Subject: Plug-in power supply for our rack server

We need a 500 W hot-plug power supply module for a new rack server, 200,000 a year. Two modules share the load in each server. A technician must be able to change one from the aisle while the other carries on.

It takes 100 to 240 V AC through an IEC 60320 C14 inlet and gives 12 V within 5%, plus 1 A of 12 V standby. It must ride through a 10 ms mains gap at full load and reach 92% efficiency at half load from 230 V. Mains must have reinforced insulation from the 12 V side.

The bay takes a module 68 mm wide and 40.4 mm high. Measured from the module's aisle face, left side and underside:
- The server's socket takes a 1.6 mm card edge, 57 mm wide and centred. Its underside is 4.8 mm up and its tip 195.8 mm in. It has 22 places at 2.54 mm pitch, the sixth from the left being a key for a 2 mm slot.
- A bay key, 4 mm wide, hangs 4 mm from the roof, centred 50.5 mm from the left, from 170 mm inwards. It must stop an inverted module.
- The right bay wall runs on past the aisle face. Its latching slot is 15 mm high, centred 24 mm up, and lies 2.6 to 8.6 mm outside the face.

Nothing may stand out more than 40 mm into the aisle. Mass is 0.9 kg at most.

The module should latch by itself, release with one thumb at no more than 20 N, and come out by hand without tools. Allow for a 150 N pull. The mains cord must be secured, and a status light must show from the aisle.

Cooling air comes from inside the server and leaves to the aisle, at most 20 K warmer. The module moves its own air. Holes in the air entry may be 5 mm across at most, and no finger may reach moving parts. It works indoors, in clean air.

---

Positions are in mm: x from the left side, y inwards from the aisle face, z up from the underside.

## What the brief loads us with

- **Current:** 500 W / 12 V = 41.7 A through the card edge.
- **Heat:** worst at 100 V in, where I estimate 58 W. The listed power parts make 33.5 W of that; the fan, copper and small parts make the rest.
- **Air:** 58 W at a 20 K rise needs 58 / (1.2 × 1005 × 20) = 2.4 l/s. I aim for 15 K, which needs 3.2 l/s.
- **Hand loads:** a 150 N pull, and a thumb push of up to 20 N.

## Fitting a fan and a mains inlet into 68 x 40.4

The aisle face must hold an air outlet, a C14 inlet, a grip, a release and a lamp. A 40 x 28 fan gives 23 CFM, or 10.9 l/s, in free air. That leaves a good margin for the resistance of a crowded case.

| Choice | Taken | Alternative | Why it loses |
|---|---|---|---|
| Inlet | upright, rim 23.2 wide; 40 + 23.2 = 63.2 | lying beside the fan | 40 + 31 = 71, over 68 |
| Fan housing | floor and cover cut away round the fan | fan inside a closed shell | 40 + 2 × 0.8 = 41.6, over 40.4 |
| Fan place | aisle end, blowing out | server end | it leaves 28 of the width, and the card edge needs 57 |
| Front | separate fan plate | front folded from the base | the handle's screws lie behind the fan and would be driven from inside a 185 long tray |
| Release | one sprung strip | pivoted lever, pin and coil spring | more pieces to make and fit |
| 12 V rectifier | MOSFETs | Schottky diodes | 0.5 V × 20.8 A = 10 W at half load, about half of the 22 W that 92% allows |

The fan frame stands at z 0.2 to 40.2, above the 39.3 cover. Two lanced ramps behind it rise to about 40.25, so that the bay's mouth rides over them and does not catch the frame. That is only 0.05 above a frame held in rubber, so the ramps' height must still be worked out with tolerances.

## Holding 12 V through a mains gap

A boost stage charges a 390 uF, 450 V capacitor to about 390 V. A resonant half bridge with a 16:1 transformer then makes 12 V.

The capacitor stores 0.5 × 390 uF × 390² = 29.7 J. A 10 ms gap takes about 5.3 J. Even with 20% less capacitance, 344 V remains, so the half bridge must regulate down to there.

A separate flyback transformer, rated 1.2 A, feeds the standby. ORing MOSFETs keep a dead module from pulling down the shared 12 V. A droop of 3 mV/A makes two modules share; over 41.7 A it moves the output by 0.13 V. The program leaves out the 12 V rectifier, the ORing MOSFETs and other small board parts.

## Getting the heat into the air

The bridge, boost switch and diode, and the two half-bridge switches put 9 + 6 + 2 + 2 + 2 = 21 W into one extruded sink, 72 long and 30 high. Its fins run along the air path. The top fin reaches over the bulk capacitor, where the air is free.

The rear grille has 4.6 square holes at 5.5 pitch, with about 1,150 mm² open. At 3.2 l/s the air passes it at 2.8 m/s.

## A latch that is its own spring

The catch stands 2.4 proud of the side and drops into the bay's slot. Its strip runs over the inlet, through a notch in the fan plate, to a leaf riveted inside the cover's right wall.

- **Travel:** the arm can move 2.9 to the notch's end. It swings about the middle of the bending leaf, 34 behind the plate, so the catch moves 2.9 × 42.4 / 34 = 3.6, against the 2.4 needed. The program shows this more simply, as a turn of 3.8 degrees about the leaf's root, 44 behind the plate.
- **Force:** the leaf is 13.9 x 0.8, bends over about 20, and is set 1.5 degrees toward the wall. Full travel turns it 4.9 degrees more, 0.112 rad in all, and the thumb feels 200,000 × 0.593 × 0.112 / (50 × 20) = 13 N.
- **Stress:** about 690 MPa at the first rivet hole. Annealed strip would take a set, so the latch is hardened after forming.
- **Entry:** a heel slanted at about 39 degrees rides the bay wall and bends the leaf inwards.
- **Pull-out:** the catch's face is square to the pull. After 0.2 the heel seats on the inlet's rim, which backs it up.

## Handle and cord

The handle is 44 wide and stands out 29.5. Treating its bar as simply supported over 37.3, 150 N gives 1,400 Nmm on a 60 mm³ section, or 23 MPa. That is low for glass-filled nylon. A hook-and-loop strap on the bar secures the cord.

## Keeping mains off the steel

The sink's top is only 1.7 from the film under the cover, and the soldered leads end 2.8 above the floor. Polycarbonate film therefore lines the cover and folds up round the board. From y 44 to 150 the fan's and lamp's leads run outside it, along the earthed left wall. Before that, the lamp's leads cross over the mains end of the board and the fan's pass beside it, with only air between. They need a sleeve or barrier fit for reinforced insulation before release; the model has none yet. Both transformers have reinforced 4 kV insulation.

## Pieces, materials and processes at 200,000 a year

| Piece | Material | Process | What it asks of the shape |
|---|---|---|---|
| Base, fan plate, cover | galvanised DX51D, the fan plate S350GD; all 0.8 | progressive die | one thickness, 0.8 bend radius, reliefs, extruded collars for M3 threads |
| Latch | stainless 420, 0.8 | progressive die, hardened, tumbled | 1.2 bend radius, round relief where the stiff arm ends |
| Latch grip | PC-ABS V0 | moulded over the latch | even cover, keying holes in the steel |
| Handle | PA6-GF30 V0 | injection moulding, one slide | draft, pockets from both sides |
| Grommets, lamp holder | EPDM | moulding | undercuts small enough to strip |
| Liners | PC V0 film, 0.4 | steel-rule die; lower one folded | simple outline |
| Sticker, thermal pad | PET, silicone | steel-rule die | flat |
| Heat sink | 6063-T6 | extruded, sawn, drilled, tapped | one constant section |
| Boards | FR-4 | etched, plated, routed | bevelled gold card edge |

Fan, inlet, strap, lamp, wound parts, semiconductors, screws, rivets and clinched standoffs are bought.

## Order of assembly

1. Clinch four standoffs and the earth stud into the base.
2. On the loose fan plate fit sticker, grommets, lamp holder and handle, then lamp and fan.
3. Lower the plate into the base, screw its web and foot, fit the earth lug and snap in the inlet.
4. Stick in the liner, then screw down the soldered board with its sink and control board. Connect the leads.
5. Stick the upper liner into the cover and rivet in the latch. Click the cover on and drive the seven side screws.
6. Test, then wind on the strap.

## Check against the brief

| Target | Verdict |
|---|---|
| Bay 68 x 40.4 | met: 68 and 40.4; only the catch goes beyond, into its slot |
| Card edge | met: 57 wide, 1.6 thick, underside at 4.8, tip at 195.8, key slot at the sixth place |
| Bay key | met: the keyway is 4.6 wide and starts at y 169. Inverted, the floor hits the key 15 short, and the card stands only 10.8 beyond the case |
| Latching slot | drawn inside it: catch face 8.4 out, z 17.4 to 30.8. Only 0.2 is left to the slot's outer end, so latching by itself isn't shown until the tolerances of bends and rivets are added up |
| Stand-out 40 | module met: 33.7 over the strap. Open for the cord's plug: its reach must be worked out, and the buyer asked whether the 40 includes it |
| Mass 0.9 kg | estimated 0.75 to 0.8 kg, to be weighed: steel 0.28, wound parts and capacitor 0.21, the rest about 0.3. Sheet of 1.2 would add 0.14 and use up the margin |
| Release 20 N | met by calculation: 13 N |
| Pull 150 N | handle bar met; fan plate missed if the pull is off the middle, and missed at the latch's heel (both below) |
| 100 to 240 V in, 12 V within 5%, standby, sharing, 10 ms, 92%, insulation | to be tested on finished boards; insulation first needs the sleeve or barrier for the fan's and lamp's leads |
| Air rise 20 K | to be tested; it needs 2.4 of the fan's 10.9 l/s |
| Holes 5 | met across the flats: 4.6 square, 6.1 over the rounded corners; the keyway is a slot of the same width, and the gap under the card is 4 |
| Fingers | expected, to be tried: the fan windows are at most 9.3 from disc to rim, so only the tapered tip of a 12 mm test finger enters, and the blades start 13.8 behind the plate's face |
| C14, lamp, cord, no tools | met: 5.6 A on a 10 A inlet; lamp on the aisle face at x 48.5, z 35.8; strap for the cord; latch and handle worked by hand |
| Change by hand while the other module carries on | missed for safety: the card edge can come out live (below) |

Weak spots, with what is done or must still change:

- **Plate at the right handle screw.** It lies 5.3 from the web's bend. 75 N × 5.3 over some 14 of width gives about 270 MPa, near the yield of DX51D, in which the plate could take a small set. It is therefore made of galvanised S350GD, which yields at 350 MPa or more. The notch for the handle's key cuts 2.6 out of the 14, which raises the stress to 270 × 14 / 11.4, or about 330 MPa. That leaves little margin: the screws are 35 apart, so a pull 2 right of the middle puts 84 N on this one, and about 370 MPa on the plate. The notch must move or the plate be stiffened here, and then the plate must be pulled at 150 N. This steel stretches less, so the plate's extruded collars must be tried in it.
- **A hard pull with the latch home.** The heel meets the inlet's rim on only about 0.5 mm². 150 N would press 300 MPa into nylon and dent it, so the pull is missed here. The heel must get a taller seat along the rim, its size to be worked out for the inlet's nylon. Widening it toward the plug would help little: the slot bears on the catch outside the heel, so the seat's inner end would lift.
- **Release with the cord in.** The plug stops the catch after a little over 2, close to the 2.4 it needs. This is no dependable interlock, so the instructions say to unplug first.
## A card edge that can come out live

Even with that instruction, a module may come out with 12 V at up to 41.7 A on its bare card edge, which can burn a hand through a ring. A safe change by hand is therefore missed. One card finger must be shorter than the rest, so that it parts first and switches the 12 V off. Its place in the server's socket has to be agreed with the server's designers, and its length worked out from the time that the 12 V takes to fall.

The model that follows has neither this finger, nor the sleeve or barrier for the fan's and lamp's leads, nor the heel's taller seat, nor the change to the fan plate. The finger and the leads' sleeve or barrier hold up release, for the technician's sake. So do the seat and the fan plate's change and pull test, because the brief asks for the 150 N.

design.py (build123d, millimetres) builds the pieces and their assembly, and ends with product, the parts list, where each made piece names the folder of its shop programs. Part 1 of 2:

FILE: design.py
"""500 W hot-plug server power supply. x across from the left wall, y back from the fan plate, z up."""
import math

from build123d import *


# Case
WIDTH, HEIGHT, PLATE_HEIGHT = 68, 39.3, 40.4
LENGTH = 185
T, BEND_R = 0.8, 0.8
BEND = T + BEND_R
RELIEF = 1.2
COLLAR_D, COLLAR_H, SINK_D, CLEAR_D, CASE_SCREW = 3.8, 1, 4.6, 3.4, 3.5
FLANGE_DEPTH, FLANGE_Z = 38.5, (3, 28)  # the fan plate's flange inside the left wall
WEB_X, WEB_Y, WEB_Z = 45.6, (7, 18), (8, 28.5)  # lapped webs between fan and inlet
FOOT_X, FOOT_Y, JOGGLE_Y, JOGGLE = (47, 65), (3.2, 24), 4.6, 30  # the plate's foot steps up onto the floor
EAR_Y, EAR_Z = (3.6, 11), (29.7, 32.3)  # ties the plate's corner over the inlet to the cover
LIP_Y, LIP_HEIGHT, SKIRT_Z, SEAM_Z = 19, 15, 29, (10.5, 33.3)  # laps of base and cover
FLANGE_SCREWS = [(0, 34.5, z) for z in (11, 19)]  # behind the fan
LEFT_SCREWS = [(0, y, SEAM_Z[1]) for y in (40, 176)]
RIGHT_SCREWS = [(WIDTH, y, SEAM_Z[0]) for y in (25, 176)]
EAR_SCREW, FOOT_SCREW = [(WIDTH, 7.3, 33)], (sum(FOOT_X) / 2, 20, 0)
DIMPLE_D, DIMPLE_H, DIMPLE_Y = 2, 0.4, (66, 94, 122, 150)  # they click into holes, and bond the long seams
LEFT_DIMPLES, RIGHT_DIMPLES = [(T, y, SEAM_Z[1]) for y in DIMPLE_Y], [(WIDTH - T, y, SEAM_Z[0]) for y in DIMPLE_Y]
RAMP, RAMP_ANGLE, RAMPS = (8, 7), 8, [(x, 37.5, HEIGHT) for x in (12, 32)]  # lances lead the fan's frame into the bay
VENT, VENT_PITCH, VENTS, VENT_Z, GRILLE_Z = 4.6, 5.5, (11, 5), 22.8, 8
KEYWAY_X, KEYWAY_LENGTH = WIDTH / 2 + 3 * VENT_PITCH, 16  # takes the bay's key, which stops a unit that is upside down

# Fan 40 x 28, holes on a 32 square
FAN, FAN_DEPTH, FAN_HOLES, FAN_HUB = 40, 28, 32, 25
FAN_HOLE, FAN_SCREW, SHOULDER_D = 3.4, (4, 14), 4.4
FAN_X, FAN_Y, FAN_Z = 22, 2.5, PLATE_HEIGHT / 2
FAN_BAY = (43.5, FAN_Y + FAN_DEPTH + 0.5)  # floor and cover are cut away for the fan
FAN_SCREWS = [(FAN_X + i * FAN_HOLES / 2, FAN_Z + k * FAN_HOLES / 2) for i in (-1, 1) for k in (-1, 1)]
WINDOW_R, WINDOW_FLATS, DISC_R, BOSS_R = 20.1, 37.2, 10.8, 4.3
SPOKE_CENTRE, SPOKE_R, SPOKE_WIDTH = (-11, 14.5), 23, 1.3
GROMMET_D, GROMMET_H, GROMMET_HOLE, SQUEEZE = 8, 1.5, 5.5, 0.25
STICKER_D, FILM = 21, 0.25

# Inlet, IEC 60320 C14: recess 24.25 x 16.3, pins 2 x 4, 14 apart, earth 4 off and 3 longer
INLET_X, INLET_Z, INLET_RIM, INLET_BODY = 56.4, 16.2, (23.2, 31, 3), (19.2, 26.8, 16.5)
RECESS, PIN, PIN_PITCH, EARTH_OFFSET, PIN_LENGTH, EARTH_LEAD = (16.3, 24.25, 17), (4, 2), 14, 4, 12, 3
PIN_Y, TAG_Y = RECESS[2] - INLET_RIM[2], 21
LAMP_X, LAMP_Z, HOLDER_D, HOLDER_HOLE, HOLDER_Y = 48.5, 35.8, 5.8, 4.4, (-1, 2.4)
LAMP_FLANGE = (3.8, 1)

# Handle and strap
HANDLE_WIDTH, HANDLE_REACH, HANDLE_THICK, HANDLE_Z = 44, 29.5, 4.8, 18.7
ARM, BAR, RIB, HANDLE_WEB, POCKET_X = 6.7, 10, 1.4, 1.6, 11
ROOT_DEPTH, ROOT_HEIGHT, ROOT_TOP = 8.5, 12.8, 3
HANDLE_SCREW_X, HANDLE_SCREW, PILOT_D = 17.5, (2.2, 8), 1.8
KEY_X, KEY_Z = (41, 43.5), (23, 25.6)  # notch for the key on the handle's right root
STRAP_X, STRAP_WIDTH, STRAP_THICK, STRAP_HEAD = 22.7, 13.4, 4.2, 19
DRAFT = 1

# Latch and grip
LATCH_X, LATCH_TOP, STEP_Y, TONGUE_Z = (56.3, 67.1), 38.2, -2.2, 32.9
LATCH_R = 1.5 * T
LATCH_BEND = T + LATCH_R
NOTCH_X, NOTCH_Z = 53.4, 36.8
CATCH_X, CATCH_Y, CATCH_Z, CATCH_TAPER, GUSSET = (66.7, 70.4), -8.4, 17.4, 0.8, 3.2
HEEL_WIDTH, HEEL_GAP, PRELOAD = 1.1, 0.2, 1.5  # a pull seats the heel on the inlet's rim; degrees that the leaf is set toward the wall
LEAF_Y, LEAF_Z, LEAF_ROOT, ARM_END = (EAR_Y[1] + 1, 60), (21.8, 35.7), 44, 24
LEAF_RELIEF, LEAF_RELIEF_R = (12, 2.5), 2  # a round relief where the stiff arm ends on the leaf
RIVETS, RIVET_D, RIVET_HOLE, RIVET_HEAD = [(WIDTH, y, 29) for y in (47, 55)], 2.5, 2.6, 3.8
LATCH_SWING = round(math.degrees(math.atan((LATCH_X[0] - NOTCH_X) / LEAF_ROOT)), 1)
GRIP_X, GRIP_Y, GRIP_SIZE, GRIP_PAD, ARROW_H = 59.8, -8, (11.1, 16, 4.3), (1.6, 6.3), 0.9

# Boards and what stands on them
BOARD_X, BOARD_Y, BOARD_Z, BOARD_T = (3, 65), (32, 184), 4.8, 1.6
BOARD_TOP = BOARD_Z + BOARD_T
CARD_EDGE, CARD_END, FINGERS, FINGER_PITCH = 57, 225.3 - HANDLE_REACH, 22, 2.54
CARD_CHAMFER, CARD_KEY, KEY_SLOT = 1.2, 5, (2, 8.5)  # the key's slot takes the place of the sixth finger
MOUNTS, STANDOFF_D, KNURL = [(x, y) for y in (58.5, 179) for x in (7.5, 60.5)], 4.2, 0.1
EARTH_STUD = (59, 27.5)
LINER, LINER_R, LINER_X, LINER_Y = 0.4, 0.6, (2.1, 65.9), (31.5, 168)
SHIELD_Y, LINER_TOPS = (44, 150), (37.5, 21)  # the left wall keeps the fan's and lamp's leads from the mains side
SINK_AT, SINK_LENGTH, SINK_HEIGHT, SPINE, SINK_PIN_DEPTH = (26, 56), 72, 30, 5, 6
REBATE = (1.2, 3.5)  # keeps the sink's foot 2.5 from the devices' pads
FIN, FIN_PITCH, LOWEST_FIN, FIN_TIP, UPPER_FINS, ROOF = 1, 3.2, 1.5, 11.5, (-4.5, 14.5), 28
SENSOR_AT, PAD_SIZE, PAD = (34.2, 108.5), 5.5, 1
DEVICE_X, DEVICE_HOLE, TAB, BRIDGE_T = SINK_AT[0], 17, 2.7, 3.5
CONTROL_AT, CONTROL_SIZE, HEADER_PITCH, HEADER_Z, HEADER_REACH = (4, 98), (30, 27), 2, 3, 5
HEADER_PINS = [HEADER_PITCH * n for n in (*range(1, 11), 13, 14)]  # two left out before the high side
BULK_D, BULK_LENGTH = 25, 50
LEAD_PLAY, LEAD_LENGTH, SINK_PIN = 0.3, 2.8, 8
TO_220 = [(-2.5, 2.54), (-6, 0), (-2.5, -2.54)]
LEADS = {  # the leads' diameter, and their places in pin order
    "Filter choke": (1, [(4, 5), (-4, 5), (4, -5), (-4, -5)]),
    "Bridge": (1.1, [(-2.5, 5.08 * n) for n in (1.5, 0.5, -0.5, -1.5)]),
    "Boost choke": (1.1, [(0, -3.5), (0, 3.5)]),
    "Boost MOSFET": (0.8, TO_220),
    "MOSFET": (0.8, TO_220),
    "Boost diode": (0.8, [(-2.5, 2.54), (-2.5, -2.54)]),
    "Bulk capacitor": (1, [(5, 2.5), (-5, 2.5)]),
    "Transformer": (2, [(-6, -13), (6, -13), *[(x, 13) for x in (-13, -9, -2, 2, 9, 13)]]),
    "Standby transformer": (0.6, [*[(x, -8) for x in (2, 6, -2, -6)], (4, 8), (-4, 8)]),
    "Header": (0.5, [(HEADER_REACH, y) for y in HEADER_PINS]),
    "Sink pin": (2, [(0, 0)]),
}
PLACES = {
    "Filter choke": [(36, 44), (16, 44)],
    "Bridge": [(DEVICE_X, 67.5)],
    "Boost choke": [(12, 83)],
    "Boost MOSFET": [(DEVICE_X, 85)],
    "MOSFET": [(DEVICE_X, y) for y in (109, 120)],
    "Boost diode": [(DEVICE_X, 97)],
    "Bulk capacitor": [(52, 116.5)],
    "Transformer": [(39, 144.5)],
    "Standby transformer": [(12.5, 139)],
    "Header": [CONTROL_AT],
    "Sink pin": [(SINK_AT[0] + (REBATE[0] + SPINE) / 2, y) for y in (73, 112)],
}
DEVICE_Y = [y for name in ("Bridge", "Boost MOSFET", "MOSFET", "Boost diode") for _, y in PLACES[name]]
LIVE_PAD, NEUTRAL_PAD, TAB_HOLE, TAB_HEIGHT = (61, 35), (54, 34.8), 1.6, 8
FAN_PLUG, LAMP_PLUG = (6.5, 163), (6.5, 153.5)

UP = (Align.CENTER, Align.CENTER, Align.MIN)
DOWN = (Align.CENTER, Align.CENTER, Align.MAX)
CUT = Mode.SUBTRACT


def outline(*corners):
    """A face through corners (u, v) or (u, v, radius)."""
    with BuildSketch() as face:
        Polygon(*[c[:2] for c in corners], align=None)
        for u, v, radius in (c for c in corners if len(c) == 3):
            fillet(face.vertices().sort_by_distance((u, v, 0))[0], radius)
    return face.sketch


def mirrored(corners):
    return [(-u, *rest) for u, *rest in reversed(corners)]


def block(xs, ys, zs, mode=Mode.ADD):
    """A box between two values on each axis."""
    with Locations((min(xs), min(ys), min(zs))):
        Box(*[abs(b - a) for a, b in (xs, ys, zs)], align=Align.MIN, mode=mode)


def bend(corner, leg, other_leg, length, radius=BEND_R, t=T):
    """A square bend in sheet. Its legs leave the outer corner; it runs along leg x other_leg."""
    with BuildPart() as part:
        with BuildSketch(Plane(corner, leg, Vector(leg).cross(Vector(other_leg)))):
            with Locations((radius + t, radius + t)):
                Circle(radius + t)
                Circle(radius, mode=CUT)
            Rectangle(radius + t, radius + t, align=Align.MIN, mode=Mode.INTERSECT)
        extrude(amount=length)
    return part.part


def facing(points, side, depth=0):
    """Places whose z points out along x to one side, so deep under the points."""
    return [Location((x - side * depth, y, z), (0, 90 * side, 0)) for x, y, z in points]


def countersinks(places, sink=SINK_D, hole=CLEAR_D):
    with Locations(*places):
        CounterSinkHole(hole / 2, sink / 2, T, 90)


def collars(places):
    """Extruded collars, tapped M3, behind the sheet."""
    with Locations(*places):
        Cylinder(COLLAR_D / 2, T + COLLAR_H, align=DOWN)
        Cylinder(1.5, T + COLLAR_H, align=DOWN, mode=CUT)


def dimples(places):
    """Cones pressed out of the sheet."""
    for depth, mode in ((0, Mode.ADD), (T, CUT)):
        with Locations(*places), Locations((0, 0, -depth)):
            Cone(DIMPLE_D / 2 + DIMPLE_H, DIMPLE_D / 2, DIMPLE_H, align=UP, mode=mode)


def dimple_holes(places):
    with Locations(*places):
        Cylinder(DIMPLE_D / 2 + DIMPLE_H, T, align=UP, mode=CUT)


X, Y, Z = Vector(1, 0, 0), Vector(0, 1, 0), Vector(0, 0, 1)
WEB_SCREW = [(WEB_X + T, sum(WEB_Y) / 2, HANDLE_Z)]


def fan_windows():
    """Four windows between curved spokes, about the fan's axis."""
    with BuildSketch() as spoke:
        with Locations(SPOKE_CENTRE):
            Circle(SPOKE_R + SPOKE_WIDTH / 2)
            Circle(SPOKE_R - SPOKE_WIDTH / 2, mode=CUT)
        Rectangle(WINDOW_R, WINDOW_R, align=Align.MIN, mode=Mode.INTERSECT)
        with Locations((FAN_HOLES / 2, FAN_HOLES / 2)):
            Circle(BOSS_R)
    with BuildSketch() as windows:
        Circle(WINDOW_R)
        Rectangle(WINDOW_FLATS, WINDOW_FLATS, mode=Mode.INTERSECT)
        Circle(DISC_R, mode=CUT)
        with PolarLocations(0, 4):
            add(spoke.sketch, mode=CUT)
        fillet([v for v in windows.vertices() if max(abs(v.X), abs(v.Y)) < WINDOW_FLATS / 2 - 0.1], 0.5)
    return windows.sketch


def make_base():
    bay_x, bay_y = FAN_BAY
    lip_x, web_root = WIDTH - T, WEB_X - T + BEND
    with BuildPart() as base:
        with BuildSketch():  # floor
            add(outline((BEND, LENGTH), (BEND, 0), (BEND + 0.6, 0), (BEND + 0.6, bay_y, 1), (bay_x, bay_y, 1), (bay_x, WEB_Y[1] + RELIEF, 0.5), (web_root, WEB_Y[1] + RELIEF), (web_root, WEB_Y[0]),
                        (WIDTH, WEB_Y[0], 0.5), (WIDTH, LIP_Y - RELIEF, 0.5), (lip_x - BEND, LIP_Y - RELIEF), (lip_x - BEND, LENGTH)))
            with Locations((web_root, WEB_Y[1] + RELIEF / 2), (lip_x - BEND, LIP_Y - RELIEF / 2)):
                Circle(RELIEF / 2, mode=CUT)
            with Locations(*MOUNTS):
                Circle(STANDOFF_D / 2, mode=CUT)
            with Locations(EARTH_STUD):
                Circle(1.5, mode=CUT)
        extrude(amount=T)
        for x, corners in (
            (0, [(0, BEND), (LENGTH, BEND), (LENGTH, HEIGHT, 1), (0, HEIGHT, 0.5)]),  # left wall
            (WEB_X - T, [(WEB_Y[0], BEND), (WEB_Y[1], BEND), (WEB_Y[1], WEB_Z[1], 1), (WEB_Y[0], WEB_Z[1], 1)]),  # web
            (lip_x - T, [(LIP_Y, BEND), (LENGTH - 1, BEND), (LENGTH - 1, LIP_HEIGHT, 1), (LIP_Y, LIP_HEIGHT, 1)]),  # right lip
        ):
            with BuildSketch(Plane.YZ.offset(x)):
                add(outline(*corners))
            extrude(amount=T)
        add(bend((0, 0, 0), Z, X, LENGTH))
        add(bend((WEB_X - T, WEB_Y[0], 0), Z, X, WEB_Y[1] - WEB_Y[0]))
        add(bend((lip_x, LIP_Y, 0), -X, Z, LENGTH - 1 - LIP_Y))
        countersinks(facing(FLANGE_SCREWS + LEFT_SCREWS, -1) + [Location(FOOT_SCREW, (180, 0, 0))])
        collars(facing(WEB_SCREW, 1, T) + facing(RIGHT_SCREWS, 1, T))
        dimples(facing(RIGHT_DIMPLES, 1))
        dimple_holes(facing(LEFT_DIMPLES, -1))
    return base.part


def make_fan_plate():
    bay_x, bay_y = FAN_BAY
    left, web_root, ear_root = T + BEND, WEB_X + T - BEND, WIDTH - T - BEND
    cut_w, cut_h = INLET_BODY[0] + 0.2, INLET_BODY[1] + 0.2
    run, lead = T / math.tan(math.radians(JOGGLE)), T * math.tan(math.radians(JOGGLE / 2))
    with BuildPart() as plate:
        with BuildSketch(Plane.XZ):
            add(outline((left, 0, 0.5), (bay_x - RELIEF, 0, 0.5), (bay_x - RELIEF, BEND), (WIDTH, BEND), (WIDTH, EAR_Z[1] - RELIEF, 0.5), (ear_root, EAR_Z[1] - RELIEF), (ear_root, NOTCH_Z),
                        (NOTCH_X, NOTCH_Z, 0.5), (NOTCH_X, HEIGHT, 0.5), (bay_x - 1, HEIGHT, 0.5), (bay_x - 1, PLATE_HEIGHT, 0.5), (left, PLATE_HEIGHT, 0.8)))
            with Locations((bay_x - RELIEF / 2, BEND), (web_root, WEB_Z[0] - RELIEF / 2), (web_root, WEB_Z[1] + RELIEF / 2), (ear_root, EAR_Z[1] - RELIEF / 2)):
                Circle(RELIEF / 2, mode=CUT)
            with Locations((FAN_X, FAN_Z)):
                add(fan_windows(), mode=CUT)
            with Locations(*[(FAN_X + side * HANDLE_SCREW_X, HANDLE_Z) for side in (-1, 1)]):  # seats for the handle
                Rectangle(4, 5.6)
                Circle(HANDLE_SCREW[0] / 2 + 0.1, mode=CUT)
            add(outline((KEY_X[0] - 2, KEY_Z[0]), (KEY_X[1], KEY_Z[0], 0.4), (KEY_X[1], KEY_Z[1], 0.4), (KEY_X[0] - 2, KEY_Z[1])), mode=CUT)
            with Locations(*FAN_SCREWS):
                Circle(GROMMET_HOLE / 2, mode=CUT)
            with Locations((LAMP_X, LAMP_Z)):
                Circle(HOLDER_HOLE / 2, mode=CUT)
            with Locations((INLET_X, INLET_Z)):
                RectangleRounded(cut_w, cut_h, 0.5, mode=CUT)
            with Locations((web_root, WEB_Z[0] - RELIEF)):  # the web is folded out of the inlet's opening
                Rectangle(2 * BEND, WEB_Z[1] - WEB_Z[0] + 2 * RELIEF, align=Align.MIN, mode=CUT)
        extrude(amount=-T)
        for x, corners in (
            (T, [(BEND, FLANGE_Z[0]), (FLANGE_DEPTH, FLANGE_Z[0], 1), (FLANGE_DEPTH, FLANGE_Z[1], 1), (bay_y - 1, FLANGE_Z[1], 1), (bay_y - 1, HEIGHT, 1), (BEND, HEIGHT)]),  # flange
            (WEB_X, [(BEND, WEB_Z[0]), (WEB_Y[1], WEB_Z[0], 1), (WEB_Y[1], WEB_Z[1], 1), (BEND, WEB_Z[1])]),  # web
            (WIDTH - 2 * T, [(BEND, EAR_Z[1]), (EAR_Y[0], EAR_Z[1], 0.5), (EAR_Y[0], EAR_Z[0], 1), (EAR_Y[1], EAR_Z[0], 1), (EAR_Y[1], NOTCH_Z, 1), (BEND, NOTCH_Z)]),  # ear
        ):
            with BuildSketch(Plane.YZ.offset(x)):
                add(outline(*corners))
            extrude(amount=T)
        add(bend((T, 0, FLANGE_Z[0]), X, Y, HEIGHT - FLANGE_Z[0]))
        add(bend((WEB_X + T, 0, WEB_Z[0]), Y, -X, WEB_Z[1] - WEB_Z[0]))
        add(bend((WIDTH - T, 0, EAR_Z[1]), Y, -X, NOTCH_Z - EAR_Z[1]))
        add(bend((bay_x, 0, 0), Y, Z, WIDTH - bay_x))
        block((bay_x, WIDTH), (BEND, FOOT_Y[0]), (0, T))
        with BuildSketch(Plane.YZ.offset(FOOT_X[0])):  # foot
            add(outline((FOOT_Y[0], 0), (JOGGLE_Y, 0, BEND), (JOGGLE_Y + run, T, BEND_R), (FOOT_Y[1], T), (FOOT_Y[1], 2 * T),
                        (JOGGLE_Y + run - lead, 2 * T, BEND), (JOGGLE_Y - lead, T, BEND_R), (FOOT_Y[0], T)))
        extrude(amount=FOOT_X[1] - FOOT_X[0])
        fillet(plate.edges().filter_by(Axis.Z).filter_by_position(Axis.Y, FOOT_Y[0] - 0.01, FOOT_Y[1] + 0.01).filter_by_position(Axis.Z, 0, 2 * T), 0.5)
        countersinks(facing(WEB_SCREW, 1))
        collars(facing(FLANGE_SCREWS, -1, T) + facing(EAR_SCREW, 1, T) + [Pos(0, 0, T) * Location(FOOT_SCREW, (180, 0, 0))])
    return plate.part

def make_cover():
    bay_x, bay_y = FAN_BAY
    left, right, rear, eave = T + BEND, WIDTH - BEND, LENGTH - BEND, HEIGHT - BEND
    with BuildPart() as cover:
        with BuildSketch(Plane.XY.offset(HEIGHT - T)):  # top
            add(outline((bay_x - 1, T, 0.5), (right, T), (right, rear), (left, rear), (left, bay_y), (bay_x - 1, bay_y, 1)))
        extrude(amount=T)
        with BuildSketch(Plane.YZ.offset(WIDTH - T)):  # right wall
            add(outline((T, T, 0.5), (LENGTH, T, 1), (LENGTH, eave - RELIEF, 0.5), (rear - RELIEF, eave - RELIEF, 0.5), (rear - RELIEF, eave), (T, eave)))
        extrude(amount=T)
        with BuildSketch(Plane.YZ.offset(T)):  # left skirt
            add(outline((bay_y, SKIRT_Z, 1), (rear - RELIEF, SKIRT_Z, 1), (rear - RELIEF, eave), (bay_y, eave)))
        extrude(amount=T)
        with BuildSketch(Plane.XZ.offset(-LENGTH)):  # rear grille
            add(outline((T + 0.1, GRILLE_Z, 1), (WIDTH - T - 0.1, GRILLE_Z, 1), (WIDTH - T - 0.1, eave - 2 * RELIEF), (right, eave - RELIEF), (right, eave), (left, eave), (T + 0.1, eave - RELIEF)))
            with Locations((WIDTH / 2, VENT_Z)), GridLocations(VENT_PITCH, VENT_PITCH, *VENTS):
                RectangleRounded(VENT, VENT, 0.5, mode=CUT)
        extrude(amount=T)
        add(bend((WIDTH, T, HEIGHT), -Z, -X, rear - RELIEF - T))
        add(bend((T, bay_y, HEIGHT), X, -Z, rear - RELIEF - bay_y))
        add(bend((left, LENGTH, HEIGHT), -Y, -Z, right - left))
        block((KEYWAY_X - VENT / 2, KEYWAY_X + VENT / 2), (rear - 1, LENGTH), (VENT_Z + VENTS[1] // 2 * VENT_PITCH, HEIGHT), CUT)
        with BuildSketch(Plane.XY.offset(HEIGHT)), Locations((KEYWAY_X, LENGTH)):
            RectangleRounded(VENT, 2 * KEYWAY_LENGTH, 1)
        extrude(amount=-T, mode=CUT)
        for x, y, z in RAMPS:
            with Locations((x, y, z)):
                Box(RAMP[0] + 0.1, RAMP[1], T, align=DOWN, mode=CUT)
            with Locations(Location((x, y + RAMP[1] / 2, z), (-RAMP_ANGLE, 0, 0))):
                Box(RAMP[0], RAMP[1] - 0.15, T, align=(Align.CENTER, Align.MAX, Align.MAX))
            with BuildSketch(Plane.YZ.offset(x - RAMP[0] / 2)), Locations((y + RAMP[1] / 2, z)):
                Polygon((0, 0), (-T * math.tan(math.radians(RAMP_ANGLE)), -T), (0, -T), align=None)
            extrude(amount=RAMP[0])
        countersinks(facing(RIGHT_SCREWS + EAR_SCREW, 1))
        countersinks(facing(RIVETS, 1), RIVET_HEAD, RIVET_HOLE)
        collars(facing(LEFT_SCREWS, -1, T))
        dimples(facing(LEFT_DIMPLES, -1))
        dimple_holes(facing(RIGHT_DIMPLES, 1))
    return cover.part


def make_latch():
    left, right = LATCH_X
    wall, low, high = WIDTH - T, TONGUE_Z - T / 2, TONGUE_Z + T / 2
    step_foot, clear = STEP_Y + T - LATCH_BEND, INLET_Z + INLET_BODY[1] / 2 + 1
    inner, tip = CATCH_X
    relief_length, relief_depth = LEAF_RELIEF
    knee, neck, heel = CATCH_Y + LATCH_BEND, high - LATCH_BEND, -INLET_RIM[2] - HEEL_GAP
    with BuildPart() as latch:
        with BuildSketch(Plane.YZ.offset(wall - T)):  # leaf
            add(outline((LEAF_Y[0], clear, 1), (INLET_BODY[2] + 2, clear, 2), (INLET_BODY[2] + 7, LEAF_Z[0], 2), (LEAF_Y[1], LEAF_Z[0], 1.5), (LEAF_Y[1], LEAF_Z[1], 1.5),
                        (ARM_END + relief_length, LEAF_Z[1], 5), (ARM_END, LEAF_Z[1] - relief_depth, LEAF_RELIEF_R), (ARM_END, LATCH_TOP - LATCH_BEND), (LEAF_Y[0], LATCH_TOP - LATCH_BEND)))
            with Locations(*[p[1:] for p in RIVETS]):
                Circle(RIVET_HOLE / 2, mode=CUT)
        extrude(amount=T)
        add(bend((wall, LEAF_Y[0], LATCH_TOP), -Z, -X, ARM_END - LEAF_Y[0], LATCH_R))
        with BuildSketch(Plane.XY.offset(LATCH_TOP - T)):  # arm
            add(outline((left, STEP_Y + LATCH_BEND), (right, STEP_Y + LATCH_BEND), (wall - LATCH_BEND, 3, 2), (wall - LATCH_BEND, ARM_END), (left + 4, ARM_END, 2), (left, EAR_Y[1], 2)))
        extrude(amount=T)
        add(bend((left, STEP_Y, LATCH_TOP), -Z, Y, right - left, LATCH_R))
        block(LATCH_X, (STEP_Y, STEP_Y + T), (low + LATCH_BEND, LATCH_TOP - LATCH_BEND))
        add(bend((left, STEP_Y + T, low), Z, -Y, right - left, LATCH_R))
        with BuildSketch(Plane.XY.offset(low)):  # tongue; the grip is keyed through its holes
            add(outline((left, step_foot), (left, GRIP_Y + 3, 1), (GRIP_X - 6.5, GRIP_Y + 1, 1), (GRIP_X - 6.5, GRIP_Y - 4, 1), (GRIP_X - 9.5, GRIP_Y - 7, 1), (GRIP_X - 9.5, GRIP_Y - 12, 1),
                        (GRIP_X - 7.5, GRIP_Y - 14.5, 1), (GRIP_X - 1.5, GRIP_Y - 14.5, 1), (GRIP_X - 1.5, GRIP_Y + 0.5, 0.4), (GRIP_X + 1, GRIP_Y + 0.5), (GRIP_X + 2, knee, 1),
                        (WIDTH, knee), (WIDTH, step_foot - 1, 0.5), (right, step_foot)))
            with Locations((GRIP_X - 4.5, GRIP_Y - 6.5), (GRIP_X - 5.5, GRIP_Y - 11)):
                Circle(1.25, mode=CUT)
        extrude(amount=T)
        add(bend((inner - GUSSET, CATCH_Y, high), -Z, Y, WIDTH - inner + GUSSET, LATCH_R))
        with BuildSketch(Plane.XZ.offset(-CATCH_Y)):  # the catch stands square to the pull; its edge leans in by more than the latch twists when the bay wall presses the heel
            add(outline((inner, CATCH_Z + LATCH_BEND), (tip, CATCH_Z + LATCH_BEND), (tip - CATCH_TAPER, neck - 0.5, 1.1), (WIDTH, neck - 0.5, 0.45), (WIDTH, neck),
                        (inner - GUSSET, neck), (inner, neck - GUSSET, 3)))
        extrude(amount=-T)
        add(bend((inner, CATCH_Y, CATCH_Z), Y, Z, tip - inner, LATCH_R))
        with BuildSketch(Plane.XY.offset(CATCH_Z)):  # the heel's slanted edge is the catch's lead-in
            add(outline((inner, knee), (tip, knee), (inner + HEEL_WIDTH, heel, 0.4), (inner, heel, 0.3)))
        extrude(amount=T)
    return latch.part


GRIP_AT = Location((GRIP_X, GRIP_Y, TONGUE_Z))


def grip_body():
    """The grip without the tongue's room, about the rear end of its thumb pad."""
    width, length, thick = GRIP_SIZE
    pad, pad_height = GRIP_PAD
    with BuildPart() as grip:
        with BuildSketch():
            add(outline((0, 0), (-width + 3.5, 0), (-width, -5), (-width, -length + 2), (-width + 2.5, -length), (0, -length)))
        extrude(amount=pad_height / 2, taper=DRAFT)
        with BuildSketch(Plane.XZ):  # the slab sweeps up into the thumb pad
            add(outline((-pad, pad_height / 2), (-pad - 1, thick / 2, 1.5), (-width, thick / 2), (-width, pad_height / 2)))
        extrude(amount=length, mode=CUT)
        fillet([e for e in grip.edges() if e.bounding_box().min.Z > thick / 2 - 0.01 and abs(e.length - length) > 1 or e.center().X > -0.1 and e.center().Z > thick / 2], 0.4)
        with BuildSketch(Plane.XY.offset(thick / 2)):  # arrow: the way to push
            add(outline((-width + 1.2, -length / 2, 0.4), (-3.7, -length + 2.5, 0.4), (-3.7, -2.5, 0.4)))
        extrude(amount=ARROW_H, taper=5)
        mirror(about=Plane.XY)
    return grip.part


def make_grip():
    with BuildPart() as grip:
        add(grip_body())
        add(make_latch().moved(GRIP_AT.inverse()), mode=CUT)
    return grip.part


def handle_cores():
    """Screw holes, and cored holes that keep the roots thin"""
    with BuildPart() as cores:
        with BuildSketch(Plane.XZ), GridLocations(2 * HANDLE_SCREW_X, 1, 2, 1):
            Circle(PILOT_D / 2)
        extrude(amount=HANDLE_SCREW[1])
        with BuildSketch(Plane.XZ), GridLocations(HANDLE_WIDTH - 4.8, 6.2, 2, 2):
            Circle(1)
        extrude(amount=ROOT_DEPTH - 2)
    return cores.part


def make_handle():
    half, inner, front, back = HANDLE_WIDTH / 2, HANDLE_WIDTH / 2 - ARM, -HANDLE_REACH, BAR - HANDLE_REACH
    top = HANDLE_THICK / 2
    with BuildPart() as handle:
        with BuildSketch():
            right = [(half - 2.3, front, 1), (half, front + 2.3, 1), (half, 0), (inner, 0), (inner, back, 2.5)]
            add(outline(*right, *mirrored(right)))
        extrude(amount=top, taper=DRAFT)
        chamfer(handle.edges().group_by(Axis.Z)[-1], 0.4)
        with BuildSketch(Plane.XY.offset(top)):  # pockets between the ribs
            for pocket in ([(inner + RIB, -ROOT_DEPTH - RIB), (half - RIB, -ROOT_DEPTH - RIB), (half - RIB, front + 5.5), (inner + RIB, back + 0.7)],
                           [(POCKET_X, back - RIB), (inner + 0.2, back - RIB), (half - 1.8, front + 3.6), (half - 3.3, front + RIB), (POCKET_X, front + RIB)]):
                for corners in (pocket, mirrored(pocket)):
                    add(outline(*[(u, v, 0.5) for u, v in corners]))
            with Locations((0, front + BAR / 2)), GridLocations(1, (BAR - RIB) / 2, 1, 2):
                RectangleRounded(2 * (POCKET_X - RIB), (BAR - 3 * RIB) / 2, 0.5)
        extrude(amount=top - HANDLE_WEB / 2, dir=-Z, taper=DRAFT, mode=CUT)
        for side in (-1, 1):  # roots
            for z, outer, wide, deep in ((top - 0.4, half - 0.04, ARM - 0.08, ROOT_DEPTH), (ROOT_HEIGHT / 2, half - 0.15, ROOT_TOP, ROOT_DEPTH - 0.2)):
                with BuildSketch(Plane.XY.offset(z)), Locations((side * (outer - wide / 2), -ROOT_DEPTH / 2)):
                    Rectangle(wide, deep - 0.1)
            loft()
        mirror(about=Plane.XY)
        block((KEY_X[0] - FAN_X + 0.2, KEY_X[1] - FAN_X - 0.2), (-1, T), (KEY_Z[0] - HANDLE_Z + 0.2, ROOT_HEIGHT / 2 - 0.4))
        add(handle_cores(), mode=CUT)
    return handle.part


def make_strap():
    """Hook-and-loop tie, wound round the handle's bar; its wide head lies behind."""
    with BuildPart() as strap:
        with BuildSketch(Plane.YZ):
            RectangleRounded(BAR + 2 * STRAP_THICK, HANDLE_THICK + 2 * STRAP_THICK, STRAP_THICK)
            Rectangle(BAR, HANDLE_THICK, mode=CUT)
        extrude(amount=STRAP_WIDTH / 2, both=True)
        fillet([e for e in strap.edges() if abs(e.center().X) > 1 and (abs(e.center().Y) > BAR / 2 + 0.1 or abs(e.center().Z) > HANDLE_THICK / 2 + 0.1)], 1)
        with BuildSketch(Plane.XZ.offset(-BAR / 2)):
            RectangleRounded(STRAP_HEAD, HANDLE_THICK + 5, 2)
        extrude(amount=-1.5)
        with BuildSketch(Plane.XY.offset(-HANDLE_THICK / 2 - STRAP_THICK - 0.3)), Locations((2, -0.5)):  # the tail
            RectangleRounded(STRAP_WIDTH, BAR + 2, 4)
        extrude(amount=1.5)
    return strap.part


def turned(*corners):
    """A round piece from its half section (r, z)."""
    with BuildPart() as part:
        with BuildSketch(Plane.XZ):
            add(outline(*corners))
        revolve(axis=Axis.Z)
    return part.part


def make_grommet():
    """As moulded: screw head and fan each squeeze a lip, as far as the screw's shoulder lets them."""
    bore, neck, rim, back = SHOULDER_D / 2, GROMMET_HOLE / 2, GROMMET_D / 2, GROMMET_HOLE / 2 + 0.6
    nose, rear = GROMMET_H + SQUEEZE, -FAN_Y - SQUEEZE
    return turned((bore, nose), (rim, nose, 0.5), (rim, 0), (neck, 0), (neck, -T), (back, -T), (back, rear, 0.5), (bore, rear))


def make_lamp_holder():
    bore, neck, nose, rear = 1.45, HOLDER_HOLE / 2, -HOLDER_Y[0], -HOLDER_Y[1]  # grips a 3 mm lamp
    barb, groove, lip = neck + 0.4, LAMP_FLANGE[0] / 2, rear - LAMP_FLANGE[1]  # a lip closes behind the lamp's flange
    return turned((bore, nose), (HOLDER_D / 2, nose, 0.3), (HOLDER_D / 2, 0), (neck, 0), (neck, -T), (barb, -T), (barb, lip - 1, 0.6),
                  (groove - 0.3, lip - 1), (groove - 0.3, lip), (groove, lip), (groove, rear), (bore, rear))


def make_sticker():
    with BuildPart() as sticker:
        Cylinder(STICKER_D / 2, FILM, align=UP)
    return sticker.part


def make_liner():
    """One folded sheet of insulation round the board"""
    left, right = LINER_X
    fold = LINER_R + LINER
    with BuildPart() as liner:
        with BuildSketch(Plane.XY.offset(T)):
            add(outline((left + fold, LINER_Y[0]), (right - fold, LINER_Y[0]), (right - fold, LINER_Y[1]), (left + fold, LINER_Y[1])))
            with Locations(*MOUNTS[:2]):
                Circle(STANDOFF_D / 2 + 0.3, mode=CUT)
        extrude(amount=LINER)
        for x, (start, end), top in zip((left, right - LINER), (SHIELD_Y, LINER_Y), LINER_TOPS):
            with BuildSketch(Plane.YZ.offset(x)):
                add(outline((start, T + fold), (end, T + fold), (end, top, 2), (start, top, 2)))
            extrude(amount=LINER)
        add(bend((left, SHIELD_Y[0], T), Z, X, SHIELD_Y[1] - SHIELD_Y[0], LINER_R, LINER))
        add(bend((right, LINER_Y[0], T), -X, Z, LINER_Y[1] - LINER_Y[0], LINER_R, LINER))
    return liner.part


def make_top_liner():
    with BuildPart() as liner:
        with BuildSketch():
            RectangleRounded(BOARD_X[1] - BOARD_X[0], LINER_Y[1] - LINER_Y[0], 2, align=Align.MIN)
        extrude(amount=LINER)
    return liner.part


def sink_section():
    """The profile, about the foot of the face that carries the devices. The screws' tips lie between the two sets of fins."""
    top = SINK_HEIGHT - FIN
    fins = [(LOWEST_FIN + n * FIN_PITCH, SPINE, FIN_TIP) for n in range(5)] + [(top - 3 * FIN_PITCH, SPINE, FIN_TIP)]
    fins += [(top - n * FIN_PITCH, *UPPER_FINS) for n in (2, 1)] + [(top, UPPER_FINS[0], ROOF)]
    with BuildSketch() as section:
        Rectangle(SPINE, SINK_HEIGHT, align=Align.MIN)
        Rectangle(*REBATE, align=Align.MIN, mode=CUT)
        for z, start, end in fins:
            with Locations((start, z)):
                Rectangle(end - start, FIN, align=Align.MIN)
        fillet(section.vertices(), 0.4)
    return section.sketch


def make_heat_sink():
    with BuildPart() as sink:
        with BuildSketch(Plane.XZ):
            add(sink_section())
        extrude(amount=-SINK_LENGTH)
        with Locations(*facing([(0, y - SINK_AT[1], DEVICE_HOLE) for y in DEVICE_Y], -1)):
            Hole(1.5, SPINE + 1)
        with Locations(*[(x - SINK_AT[0], y - SINK_AT[1]) for x, y in PLACES["Sink pin"]]):
            Cylinder(LEADS["Sink pin"][0] / 2, SINK_PIN_DEPTH, align=UP, mode=CUT)
    return sink.part


def make_thermal_pad():
    """Joins the sink's lowest fin to the thermistor under it"""
    with BuildPart() as pad:
        with BuildSketch():
            RectangleRounded(PAD_SIZE, PAD_SIZE, 1)
        extrude(amount=PAD)
    return pad.part


CARD_X = ((WIDTH - CARD_EDGE) / 2, (WIDTH + CARD_EDGE) / 2)
FINGER_X = [WIDTH / 2 + (n - (FINGERS - 1) / 2) * FINGER_PITCH for n in range(FINGERS)]
SLOT_X, SLOT_Y = [FINGER_X[CARD_KEY] + side * KEY_SLOT[0] / 2 for side in (-1, 1)], CARD_END - KEY_SLOT[1]
BOARD_OUTLINE = [(BOARD_X[0], BOARD_Y[0], 1), (BOARD_X[1], BOARD_Y[0], 1), (BOARD_X[1], BOARD_Y[1], 1), (CARD_X[1], BOARD_Y[1], 1),
                 (CARD_X[1], CARD_END - CARD_CHAMFER), (CARD_X[1] - CARD_CHAMFER, CARD_END),
                 (SLOT_X[1], CARD_END, 1), (SLOT_X[1], SLOT_Y, 0.8), (SLOT_X[0], SLOT_Y, 0.8), (SLOT_X[0], CARD_END, 1),
                 (CARD_X[0] + CARD_CHAMFER, CARD_END), (CARD_X[0], CARD_END - CARD_CHAMFER), (CARD_X[0], BOARD_Y[1], 1), (BOARD_X[0], BOARD_Y[1], 1)]
BEVEL, BEVEL_DEPTH = 20, 1.1


def make_main_board():
    with BuildPart() as board:
        with BuildSketch():
            add(outline(*BOARD_OUTLINE))
            for name, (d, places) in LEADS.items():
                with Locations(*PLACES[name]), Locations(*places):
                    Circle((d + LEAD_PLAY) / 2, mode=CUT)
            with Locations(*MOUNTS):
                Circle(1.6, mode=CUT)
            with Locations(LIVE_PAD, NEUTRAL_PAD):
                Circle(TAB_HOLE / 2, mode=CUT)
        extrude(amount=BOARD_T)
        rise = BEVEL_DEPTH * math.tan(math.radians(BEVEL))
        with BuildSketch(Plane.YZ):
            for z, way in ((0, 1), (BOARD_T, -1)):
                add(outline((CARD_END - BEVEL_DEPTH, z), (CARD_END, z), (CARD_END, z + way * rise)))
        extrude(amount=WIDTH, mode=CUT)
    return board.part


def make_control_board():
    with BuildPart() as board:
        with BuildSketch():
            Rectangle(*CONTROL_SIZE, align=Align.MIN)
            with Locations(*[(u, HEADER_Z) for u in HEADER_PINS]):
                Circle((LEADS["Header"][0] + LEAD_PLAY) / 2, mode=CUT)
        extrude(amount=BOARD_T)
    return board.part


# Bought parts


def make_fan_frame():
    """About the middle of the outlet face; z points into the case."""
    with BuildPart() as frame:
        with BuildSketch():
            RectangleRounded(FAN, FAN, 3)
        extrude(amount=FAN_DEPTH)
        with GridLocations(FAN_HOLES, FAN_HOLES, 2, 2):
            Hole(FAN_HOLE / 2)
        Hole(FAN / 2 - 1)
        Cylinder(FAN_HUB / 2, 9, align=UP)
        with BuildSketch(), PolarLocations(0, 4):  # guide vanes
            add(outline((4.9, -11), (5.6, -10.5), (0, -19.5), (-0.9, -19.5)))
        extrude(amount=8)
        block((-FAN / 2, -13.5), (-13.2, -8.2), (0, 2.2), CUT)  # way out for the leads
        block((-FAN / 2, -18.6), (-13.2, -8.2), (0, FAN_DEPTH), CUT)
    return frame.part


def make_fan_rotor():
    with BuildPart() as rotor:
        with PolarLocations(15, 7), Locations(Location((0, 0, 18.5), (35, 0, 0))):
            Box(9, 0.9, 17)
        Cylinder(FAN / 2 - 1.5, FAN_DEPTH, align=UP, mode=Mode.INTERSECT)
        with Locations((0, 0, 9.3)):
            Cylinder(FAN_HUB / 2 - 0.3, FAN_DEPTH - 10.3, align=UP)
    return rotor.part


PIN_PLACES = [(-EARTH_OFFSET / 2, PIN_PITCH / 2), (-EARTH_OFFSET / 2, -PIN_PITCH / 2), (EARTH_OFFSET / 2, 0)]  # live, neutral, earth


def make_inlet():
    """About the middle of the panel's face; z points out."""
    w, h = RECESS[0] / 2, RECESS[1] / 2
    with BuildPart() as inlet:
        with BuildSketch():
            RectangleRounded(*INLET_RIM[:2], 1)
        extrude(amount=INLET_RIM[2])
        fillet(inlet.edges().group_by(Axis.Z)[-1], 0.4)
        with BuildSketch():
            RectangleRounded(*INLET_BODY[:2], 1)
        extrude(amount=-INLET_BODY[2])
        with BuildSketch(Plane.YZ):  # snap catches
            for side in (-1, 1):
                add(outline((side * INLET_BODY[1] / 2, -T), (side * (INLET_BODY[1] / 2 + 0.6), -T), (side * INLET_BODY[1] / 2, -6)))
        extrude(amount=4, both=True)
        with BuildSketch(Plane.XY.offset(INLET_RIM[2])):
            add(outline((-w, -h, 3), (w - 4.6, -h, 1.5), (w, 4.6 - h, 1.5), (w, h - 4.6, 1.5), (w - 4.6, h, 1.5), (-w, h, 3)))
        extrude(amount=-RECESS[2], mode=CUT)
        chamfer(inlet.faces().sort_by(Axis.Z)[-1].inner_wires()[0].edges(), 0.3)
        with BuildSketch(), Locations(*PIN_PLACES):
            Rectangle(*PIN)
        extrude(amount=-INLET_BODY[2], mode=CUT)
    return inlet.part


def make_inlet_pin(length=PIN_LENGTH):
    """From the floor of the recess; the solder tag lies behind."""
    with BuildPart() as pin:
        Box(*PIN, length, align=UP)
        chamfer(pin.edges().group_by(Axis.Z)[-1], 0.7)
        Box(*PIN, INLET_BODY[2] - PIN_Y, align=DOWN)
        Box(PIN[0], 0.8, TAG_Y - PIN_Y, align=DOWN)
    return pin.part


def make_lamp():
    with BuildPart() as lamp:
        add(turned((0, 0), (1.9, 0), (1.9, 1), (1.5, 1), (1.5, 5.16, 1.49), (0, 5.16)))
        with GridLocations(2.5, 1, 2, 1):
            Box(0.5, 0.5, 4, align=DOWN)
    return lamp.part

def cross_recess(z, span, depth):
    with BuildPart() as recess:
        with BuildSketch(Plane.XZ):
            add(outline((-span / 2, z), (span / 2, z), (span / 8, z - depth), (-span / 8, z - depth)))
        arm = extrude(amount=span / 9, both=True)
        add(arm.rotate(Axis.Z, 90))
        with Locations((0, 0, z)):
            Cone(span / 8, span / 3.2, depth, align=DOWN)
    return recess.part


def make_screw(d, length, head, height, point=0.4, shoulder=None):
    """Pan head, cross recess."""
    with BuildPart() as screw:
        add(turned((0, -length), (d / 2 - min(point, d / 2.5), -length), (d / 2, point - length), (d / 2, 0), (head / 2, 0), (head / 2, height, height * 0.6), (0, height)))
        if shoulder:
            Cylinder(shoulder[0] / 2, shoulder[1], align=DOWN)
        add(cross_recess(height, head * 0.65, height * 0.8), mode=CUT)
    return screw.part


def make_flush_screw():
    with BuildPart() as screw:
        add(turned((0, -CASE_SCREW), (1.2, -CASE_SCREW), (1.5, 0.3 - CASE_SCREW), (1.5, 1.5 - SINK_D / 2), (SINK_D / 2, 0), (0, 0)))
        add(cross_recess(0, 2.8, 1.2), mode=CUT)
    return screw.part


def make_rivet():
    r, head = RIVET_D / 2, RIVET_HEAD / 2
    return turned((0, 0), (head, 0), (r, r - head), (r, -2 * T), (head, -2 * T), (head, -2 * T - 1, 0.5), (0, -2 * T - 1))


def make_ring(outer, bore, height):
    with BuildPart() as ring:
        Cylinder(outer / 2, height, align=UP)
        Hole(bore / 2)
    return ring.part


def make_knurled(d, bore, length, knurl_length):
    """A stud, standoff or pin whose knurled foot is pressed into its hole."""
    with BuildPart() as stud:
        Cylinder(d / 2, length, align=UP)
        Cylinder((d + KNURL) / 2, knurl_length, align=UP)
        if bore:
            Hole(bore / 2)
    return stud.part


def make_nut():
    with BuildPart() as nut:
        with BuildSketch():
            RegularPolygon(5.5 / 2, 6, major_radius=False)
            Circle(1.5, mode=CUT)
        extrude(amount=2.4)
    return nut.part


def make_earth_lug():
    with BuildPart() as lug:
        add(make_ring(6, 3.2, 0.8))
        block((-6, -2), (-1.5, 1.5), (0, 0.8))
        with Locations(Location((-7, 0, 1.6), (0, 90, 0))):
            Cylinder(1.6, 5)
    return lug.part


def leads(name, height):
    """The leads of a part, from under the main board up to a height over it."""
    d, places = LEADS[name]
    with Locations(*[(x, y, -LEAD_LENGTH) for x, y in places]):
        Cylinder(d / 2, LEAD_LENGTH + height, align=UP)


def make_choke(name, outer, bore, thick):
    """A wound ring that stands on its base."""
    with BuildPart() as choke:
        Box(thick, outer * 0.65, 1.5, align=UP)
        with Locations(Location((-thick / 2, 0, outer / 2 + 0.8), (0, 90, 0))):
            add(turned(*[(r / 2, z, (outer - bore) / 5) for r, z in ((bore, 0), (outer, 0), (outer, thick), (bore, thick))]))
        leads(name, 1)
    return choke.part


def make_transformer(name, width, length, height):
    """A bobbin with its winding, in the window of a ferrite core. The core stands in an insulating cup, clear of pins and board."""
    with BuildPart() as transformer:
        Box(width, length, 2.5, align=UP)
        Box(width, length * 0.65, height, align=UP)
        block((-width * 0.44, width * 0.44), (-length, length), (height * 0.22, height * 0.85), CUT)
        with Locations((0, 0, 2.5)):
            Cylinder(width * 0.41, height * 0.85 - 2.5, align=UP)
        leads(name, 1)
    return transformer.part


def make_bulk_capacitor():
    """Lying down, about the foot of its lead end."""
    with BuildPart() as capacitor:
        with Locations(Location((0, 0, BULK_D / 2), (90, 0, 0))):
            add(turned((0, 0), (BULK_D / 2, 0, 1), (BULK_D / 2, BULK_LENGTH, 1), (0, BULK_LENGTH)))
        leads("Bulk capacitor", BULK_D / 2)
        for x, y in LEADS["Bulk capacitor"][1]:
            block((x - 0.6, x + 0.6), (0, y + 0.6), (BULK_D / 2 - 0.6, BULK_D / 2 + 0.6))
    return capacitor.part


def make_device(name):
    """GBU or insulated TO-220, about the foot of its back, which lies on the sink with grease."""
    with BuildPart() as device:
        if name == "Bridge":
            block((-BRIDGE_T, 0), (-11, 11), (2.5, DEVICE_HOLE + 4))
        else:
            block((-4.6, 0), (-5, 5), (4.5, DEVICE_HOLE - 3.5))
            block((-TAB, 0), (-5, 5), (4.5, DEVICE_HOLE + 3.3))
        if "MOSFET" in name:  # the drain leg is kinked forward for creepage
            block((TO_220[1][0] - 0.5, -2), (-0.5, 0.5), (4, 5.2))
        leads(name, 5)
        with Locations(*facing([(0, 0, DEVICE_HOLE)], 1)):
            Hole(1.6)
    return device.part


def make_header():
    d = LEADS["Header"][0]
    with BuildPart() as header:
        block((BOARD_T, BOARD_T + 1.5), (HEADER_PINS[0] - 1, HEADER_PINS[-1] + 1), (HEADER_Z - 1, HEADER_Z + 1))
        for y in HEADER_PINS:
            block((-1, HEADER_REACH + d / 2), (y - d / 2, y + d / 2), (HEADER_Z - d / 2, HEADER_Z + d / 2))
        leads("Header", HEADER_Z)
    return header.part


def front(x, z, y=0, turn=0):
    """A place on the fan plate, with z pointing out."""
    return Location((x, y, z), (90, 0, turn))


def on_board(name, part):
    return [Pos(x, y, BOARD_TOP) * part for x, y in PLACES[name]]


def wire(finish, d, *points):
    """A lead through points, straight at both ends and smooth between."""
    ways = [(Vector(points[min(i + 1, len(points) - 1)]) - Vector(points[max(i - 1, 0)])).normalized() for i in range(len(points))]
    return {"d": d, "finish": finish + " plastic", "through": [["case", list(p), list(w)] for p, w in zip(points, ways)]}


if __name__ == "__main__":
    fan_at = Location((FAN_X, FAN_Y, FAN_Z), (-90, 0, 0))
    grommet, flush_screw, rivet, inlet_pin = make_grommet(), make_flush_screw(), make_rivet(), make_inlet_pin()
    fan_screw, handle_screw = make_screw(*FAN_SCREW, 6.6, 2.9, 2, (SHOULDER_D, GROMMET_H + FAN_Y)), make_screw(*HANDLE_SCREW, 4, 0.9)
    board_screw, device_screw = make_screw(3, 6, 5.6, 2.4), make_screw(3, 8, 5.6, 2.4)
    standoff = make_knurled(STANDOFF_D, 3, BOARD_Z, T)
    case_screws = [*facing(WEB_SCREW, 1), Location(FOOT_SCREW, (180, 0, 0)), *facing(FLANGE_SCREWS + LEFT_SCREWS, -1), *facing(RIGHT_SCREWS + EAR_SCREW, 1)]
    sink_pin = Location((0, 0, SINK_PIN - LEAD_LENGTH), (180, 0, 0)) * make_knurled(LEADS["Sink pin"][0], 0, SINK_PIN, 4)
    pins = [front(INLET_X + u, INLET_Z + v, PIN_Y) for u, v in PIN_PLACES]
    device_screws = [(DEVICE_X - (TAB if n else BRIDGE_T), y, BOARD_TOP + DEVICE_HOLE) for n, y in enumerate(DEVICE_Y)]
    assembly = Compound(children=[
        make_base(),  # Base-1
        make_fan_plate(),  # Fan plate-1
        make_cover(),  # Cover-1
        make_latch(),  # Latch-1
        GRIP_AT * make_grip(),  # Latch grip-1
        *[place * rivet for place in facing(RIVETS, 1)],  # Rivet
        Pos(FAN_X, 0, HANDLE_Z) * make_handle(),  # Handle-1
        *[Location((FAN_X + side * HANDLE_SCREW_X, T, HANDLE_Z), (-90, 0, 0)) * handle_screw for side in (-1, 1)],  # Handle screw
        Pos(STRAP_X, BAR / 2 - HANDLE_REACH, HANDLE_Z) * make_strap(),  # Cord strap-1
        front(FAN_X, FAN_Z) * make_sticker(),  # Sticker-1
        fan_at * make_fan_frame(),  # Fan frame-1
        fan_at * make_fan_rotor(),  # Fan rotor-1
        *[front(x, z) * grommet for x, z in FAN_SCREWS],  # Grommet
        *[front(x, z, -GROMMET_H) * fan_screw for x, z in FAN_SCREWS],  # Fan screw
        front(INLET_X, INLET_Z) * make_inlet(),  # Inlet-1
        *[place * inlet_pin for place in pins[:2]],  # Inlet pin
        pins[2] * make_inlet_pin(PIN_LENGTH + EARTH_LEAD),  # Inlet earth pin-1
        front(LAMP_X, LAMP_Z) * make_lamp_holder(),  # Lamp holder-1
        front(LAMP_X, LAMP_Z, HOLDER_Y[1] + LAMP_FLANGE[1]) * make_lamp(),  # Lamp-1
        *[place * flush_screw for place in case_screws],  # Case screw
        *[Pos(x, y) * standoff for x, y in MOUNTS],  # Standoff
        Pos(*EARTH_STUD) * make_knurled(3, 0, 8, T),  # Earth stud-1
        Pos(*EARTH_STUD, T) * make_ring(6, 3.2, 0.4),  # Toothed washer-1
        Pos(*EARTH_STUD, T + 0.4) * make_earth_lug(),  # Earth lug-1
        Pos(*EARTH_STUD, T + 1.2) * make_nut(),  # Earth nut-1
        make_liner(),  # Liner-1
        Pos(BOARD_X[0], LINER_Y[0], HEIGHT - T - LINER) * make_top_liner(),  # Top liner-1
        Pos(0, 0, BOARD_Z) * make_main_board(),  # Main board-1
        *[Pos(x, y, BOARD_TOP) * board_screw for x, y in MOUNTS],  # Board screw
        Location(Plane((*CONTROL_AT, BOARD_TOP), Y, X)) * make_control_board(),  # Control board-1
        *on_board("Header", make_header()),  # Header
        Pos(*SINK_AT, BOARD_TOP) * make_heat_sink(),  # Heat sink-1
        Pos(*SENSOR_AT, BOARD_TOP + LOWEST_FIN - PAD) * make_thermal_pad(),  # Thermal pad-1
        *on_board("Sink pin", sink_pin),  # Sink pin
        *on_board("Bridge", make_device("Bridge")),  # Bridge
        *on_board("Boost MOSFET", make_device("Boost MOSFET")),  # Boost MOSFET
        *on_board("MOSFET", make_device("MOSFET")),  # MOSFET
        *on_board("Boost diode", make_device("Boost diode")),  # Boost diode
        *[place * device_screw for place in facing(device_screws, -1)],  # Device screw
        *on_board("Filter choke", make_choke("Filter choke", 20, 7, 11)),  # Filter choke
        *on_board("Boost choke", make_choke("Boost choke", 29, 9, 14)),  # Boost choke
        *on_board("Bulk capacitor", make_bulk_capacitor()),  # Bulk capacitor
        *on_board("Transformer", make_transformer("Transformer", 33, 31, 28)),  # Transformer
        *on_board("Standby transformer", make_transformer("Standby transformer", 17, 19, 15)),  # Standby transformer
    ])

    def made(name, material, finish):
        return {name: {"folder": name.lower().replace(" ", "_"), "material": material, "finish": finish}}

    def bought(name, sold_as, finish, material, **more):
        return {name: {"bought": sold_as, "finish": finish, "material": material, **more}}

    def thread(male, d, pitch, start, end):
        return [{"male": male, "d": d, "pitch": pitch, "from": [0, 0, start], "to": [0, 0, end]}]

    def copies(name, count, first=1):
        return [f"{name}-{n}" for n in range(first, first + count)]

    def put(names, way, travel):
        return {"put": names, "from": list(way), "travel": travel}

    FAN_NAME, INLET_NAME = "fan 40 x 28 12 V 7 W 23 CFM 450 Pa, PWM and tachometer", "IEC 60320 C14 snap-in inlet 10 A 250 V"
    devices = ["Bridge-1", "Boost MOSFET-1", *copies("MOSFET", 2), "Boost diode-1"]
    wound = [*copies("Filter choke", 2), "Boost choke-1", "Transformer-1", "Standby transformer-1", "Bulk capacitor-1"]
    channel, duct = 2.7, (T + LINER_X[0]) / 2  # the leads' x in the fan's frame, and between wall and liner
    tags = [(INLET_X + u, TAG_Y, INLET_Z + v) for u, v in PIN_PLACES]
    product = {
        "name": "500 W hot-plug server power supply",
        "yearly": 200000,
        "part_of": "rack server",
        "pieces": {
            **made("Base", "galvanised steel DX51D", "zinc steel"),
            **made("Fan plate", "galvanised steel S350GD", "zinc steel"),  # the handle's pull would bring DX51D near its yield
            **made("Cover", "galvanised steel DX51D", "zinc steel"),
            **made("Latch", "stainless steel 420", "stainless steel"),  # formed soft, then hardened to a spring
            **made("Latch grip", "PC-ABS V0", "#b5173f plastic"),
            **made("Handle", "PA6-GF30 V0", "black plastic"),
            **made("Grommet", "rubber EPDM", "black rubber"),
            **made("Lamp holder", "rubber EPDM", "black rubber"),
            **made("Sticker", "PET", "white plastic"),
            **made("Liner", "PC V0", "black plastic"),
            **made("Top liner", "PC V0", "black plastic"),
            **made("Heat sink", "aluminium 6063-T6", "aluminium"),
            **made("Thermal pad", "silicone", "grey rubber"),  # filled gap pad of 3 W/mK
            **made("Main board", "FR4", "green plastic"),
            **made("Control board", "FR4", "green plastic"),

            **bought("Fan frame", FAN_NAME, "black plastic", "PBT-GF30 V0", grams=30),
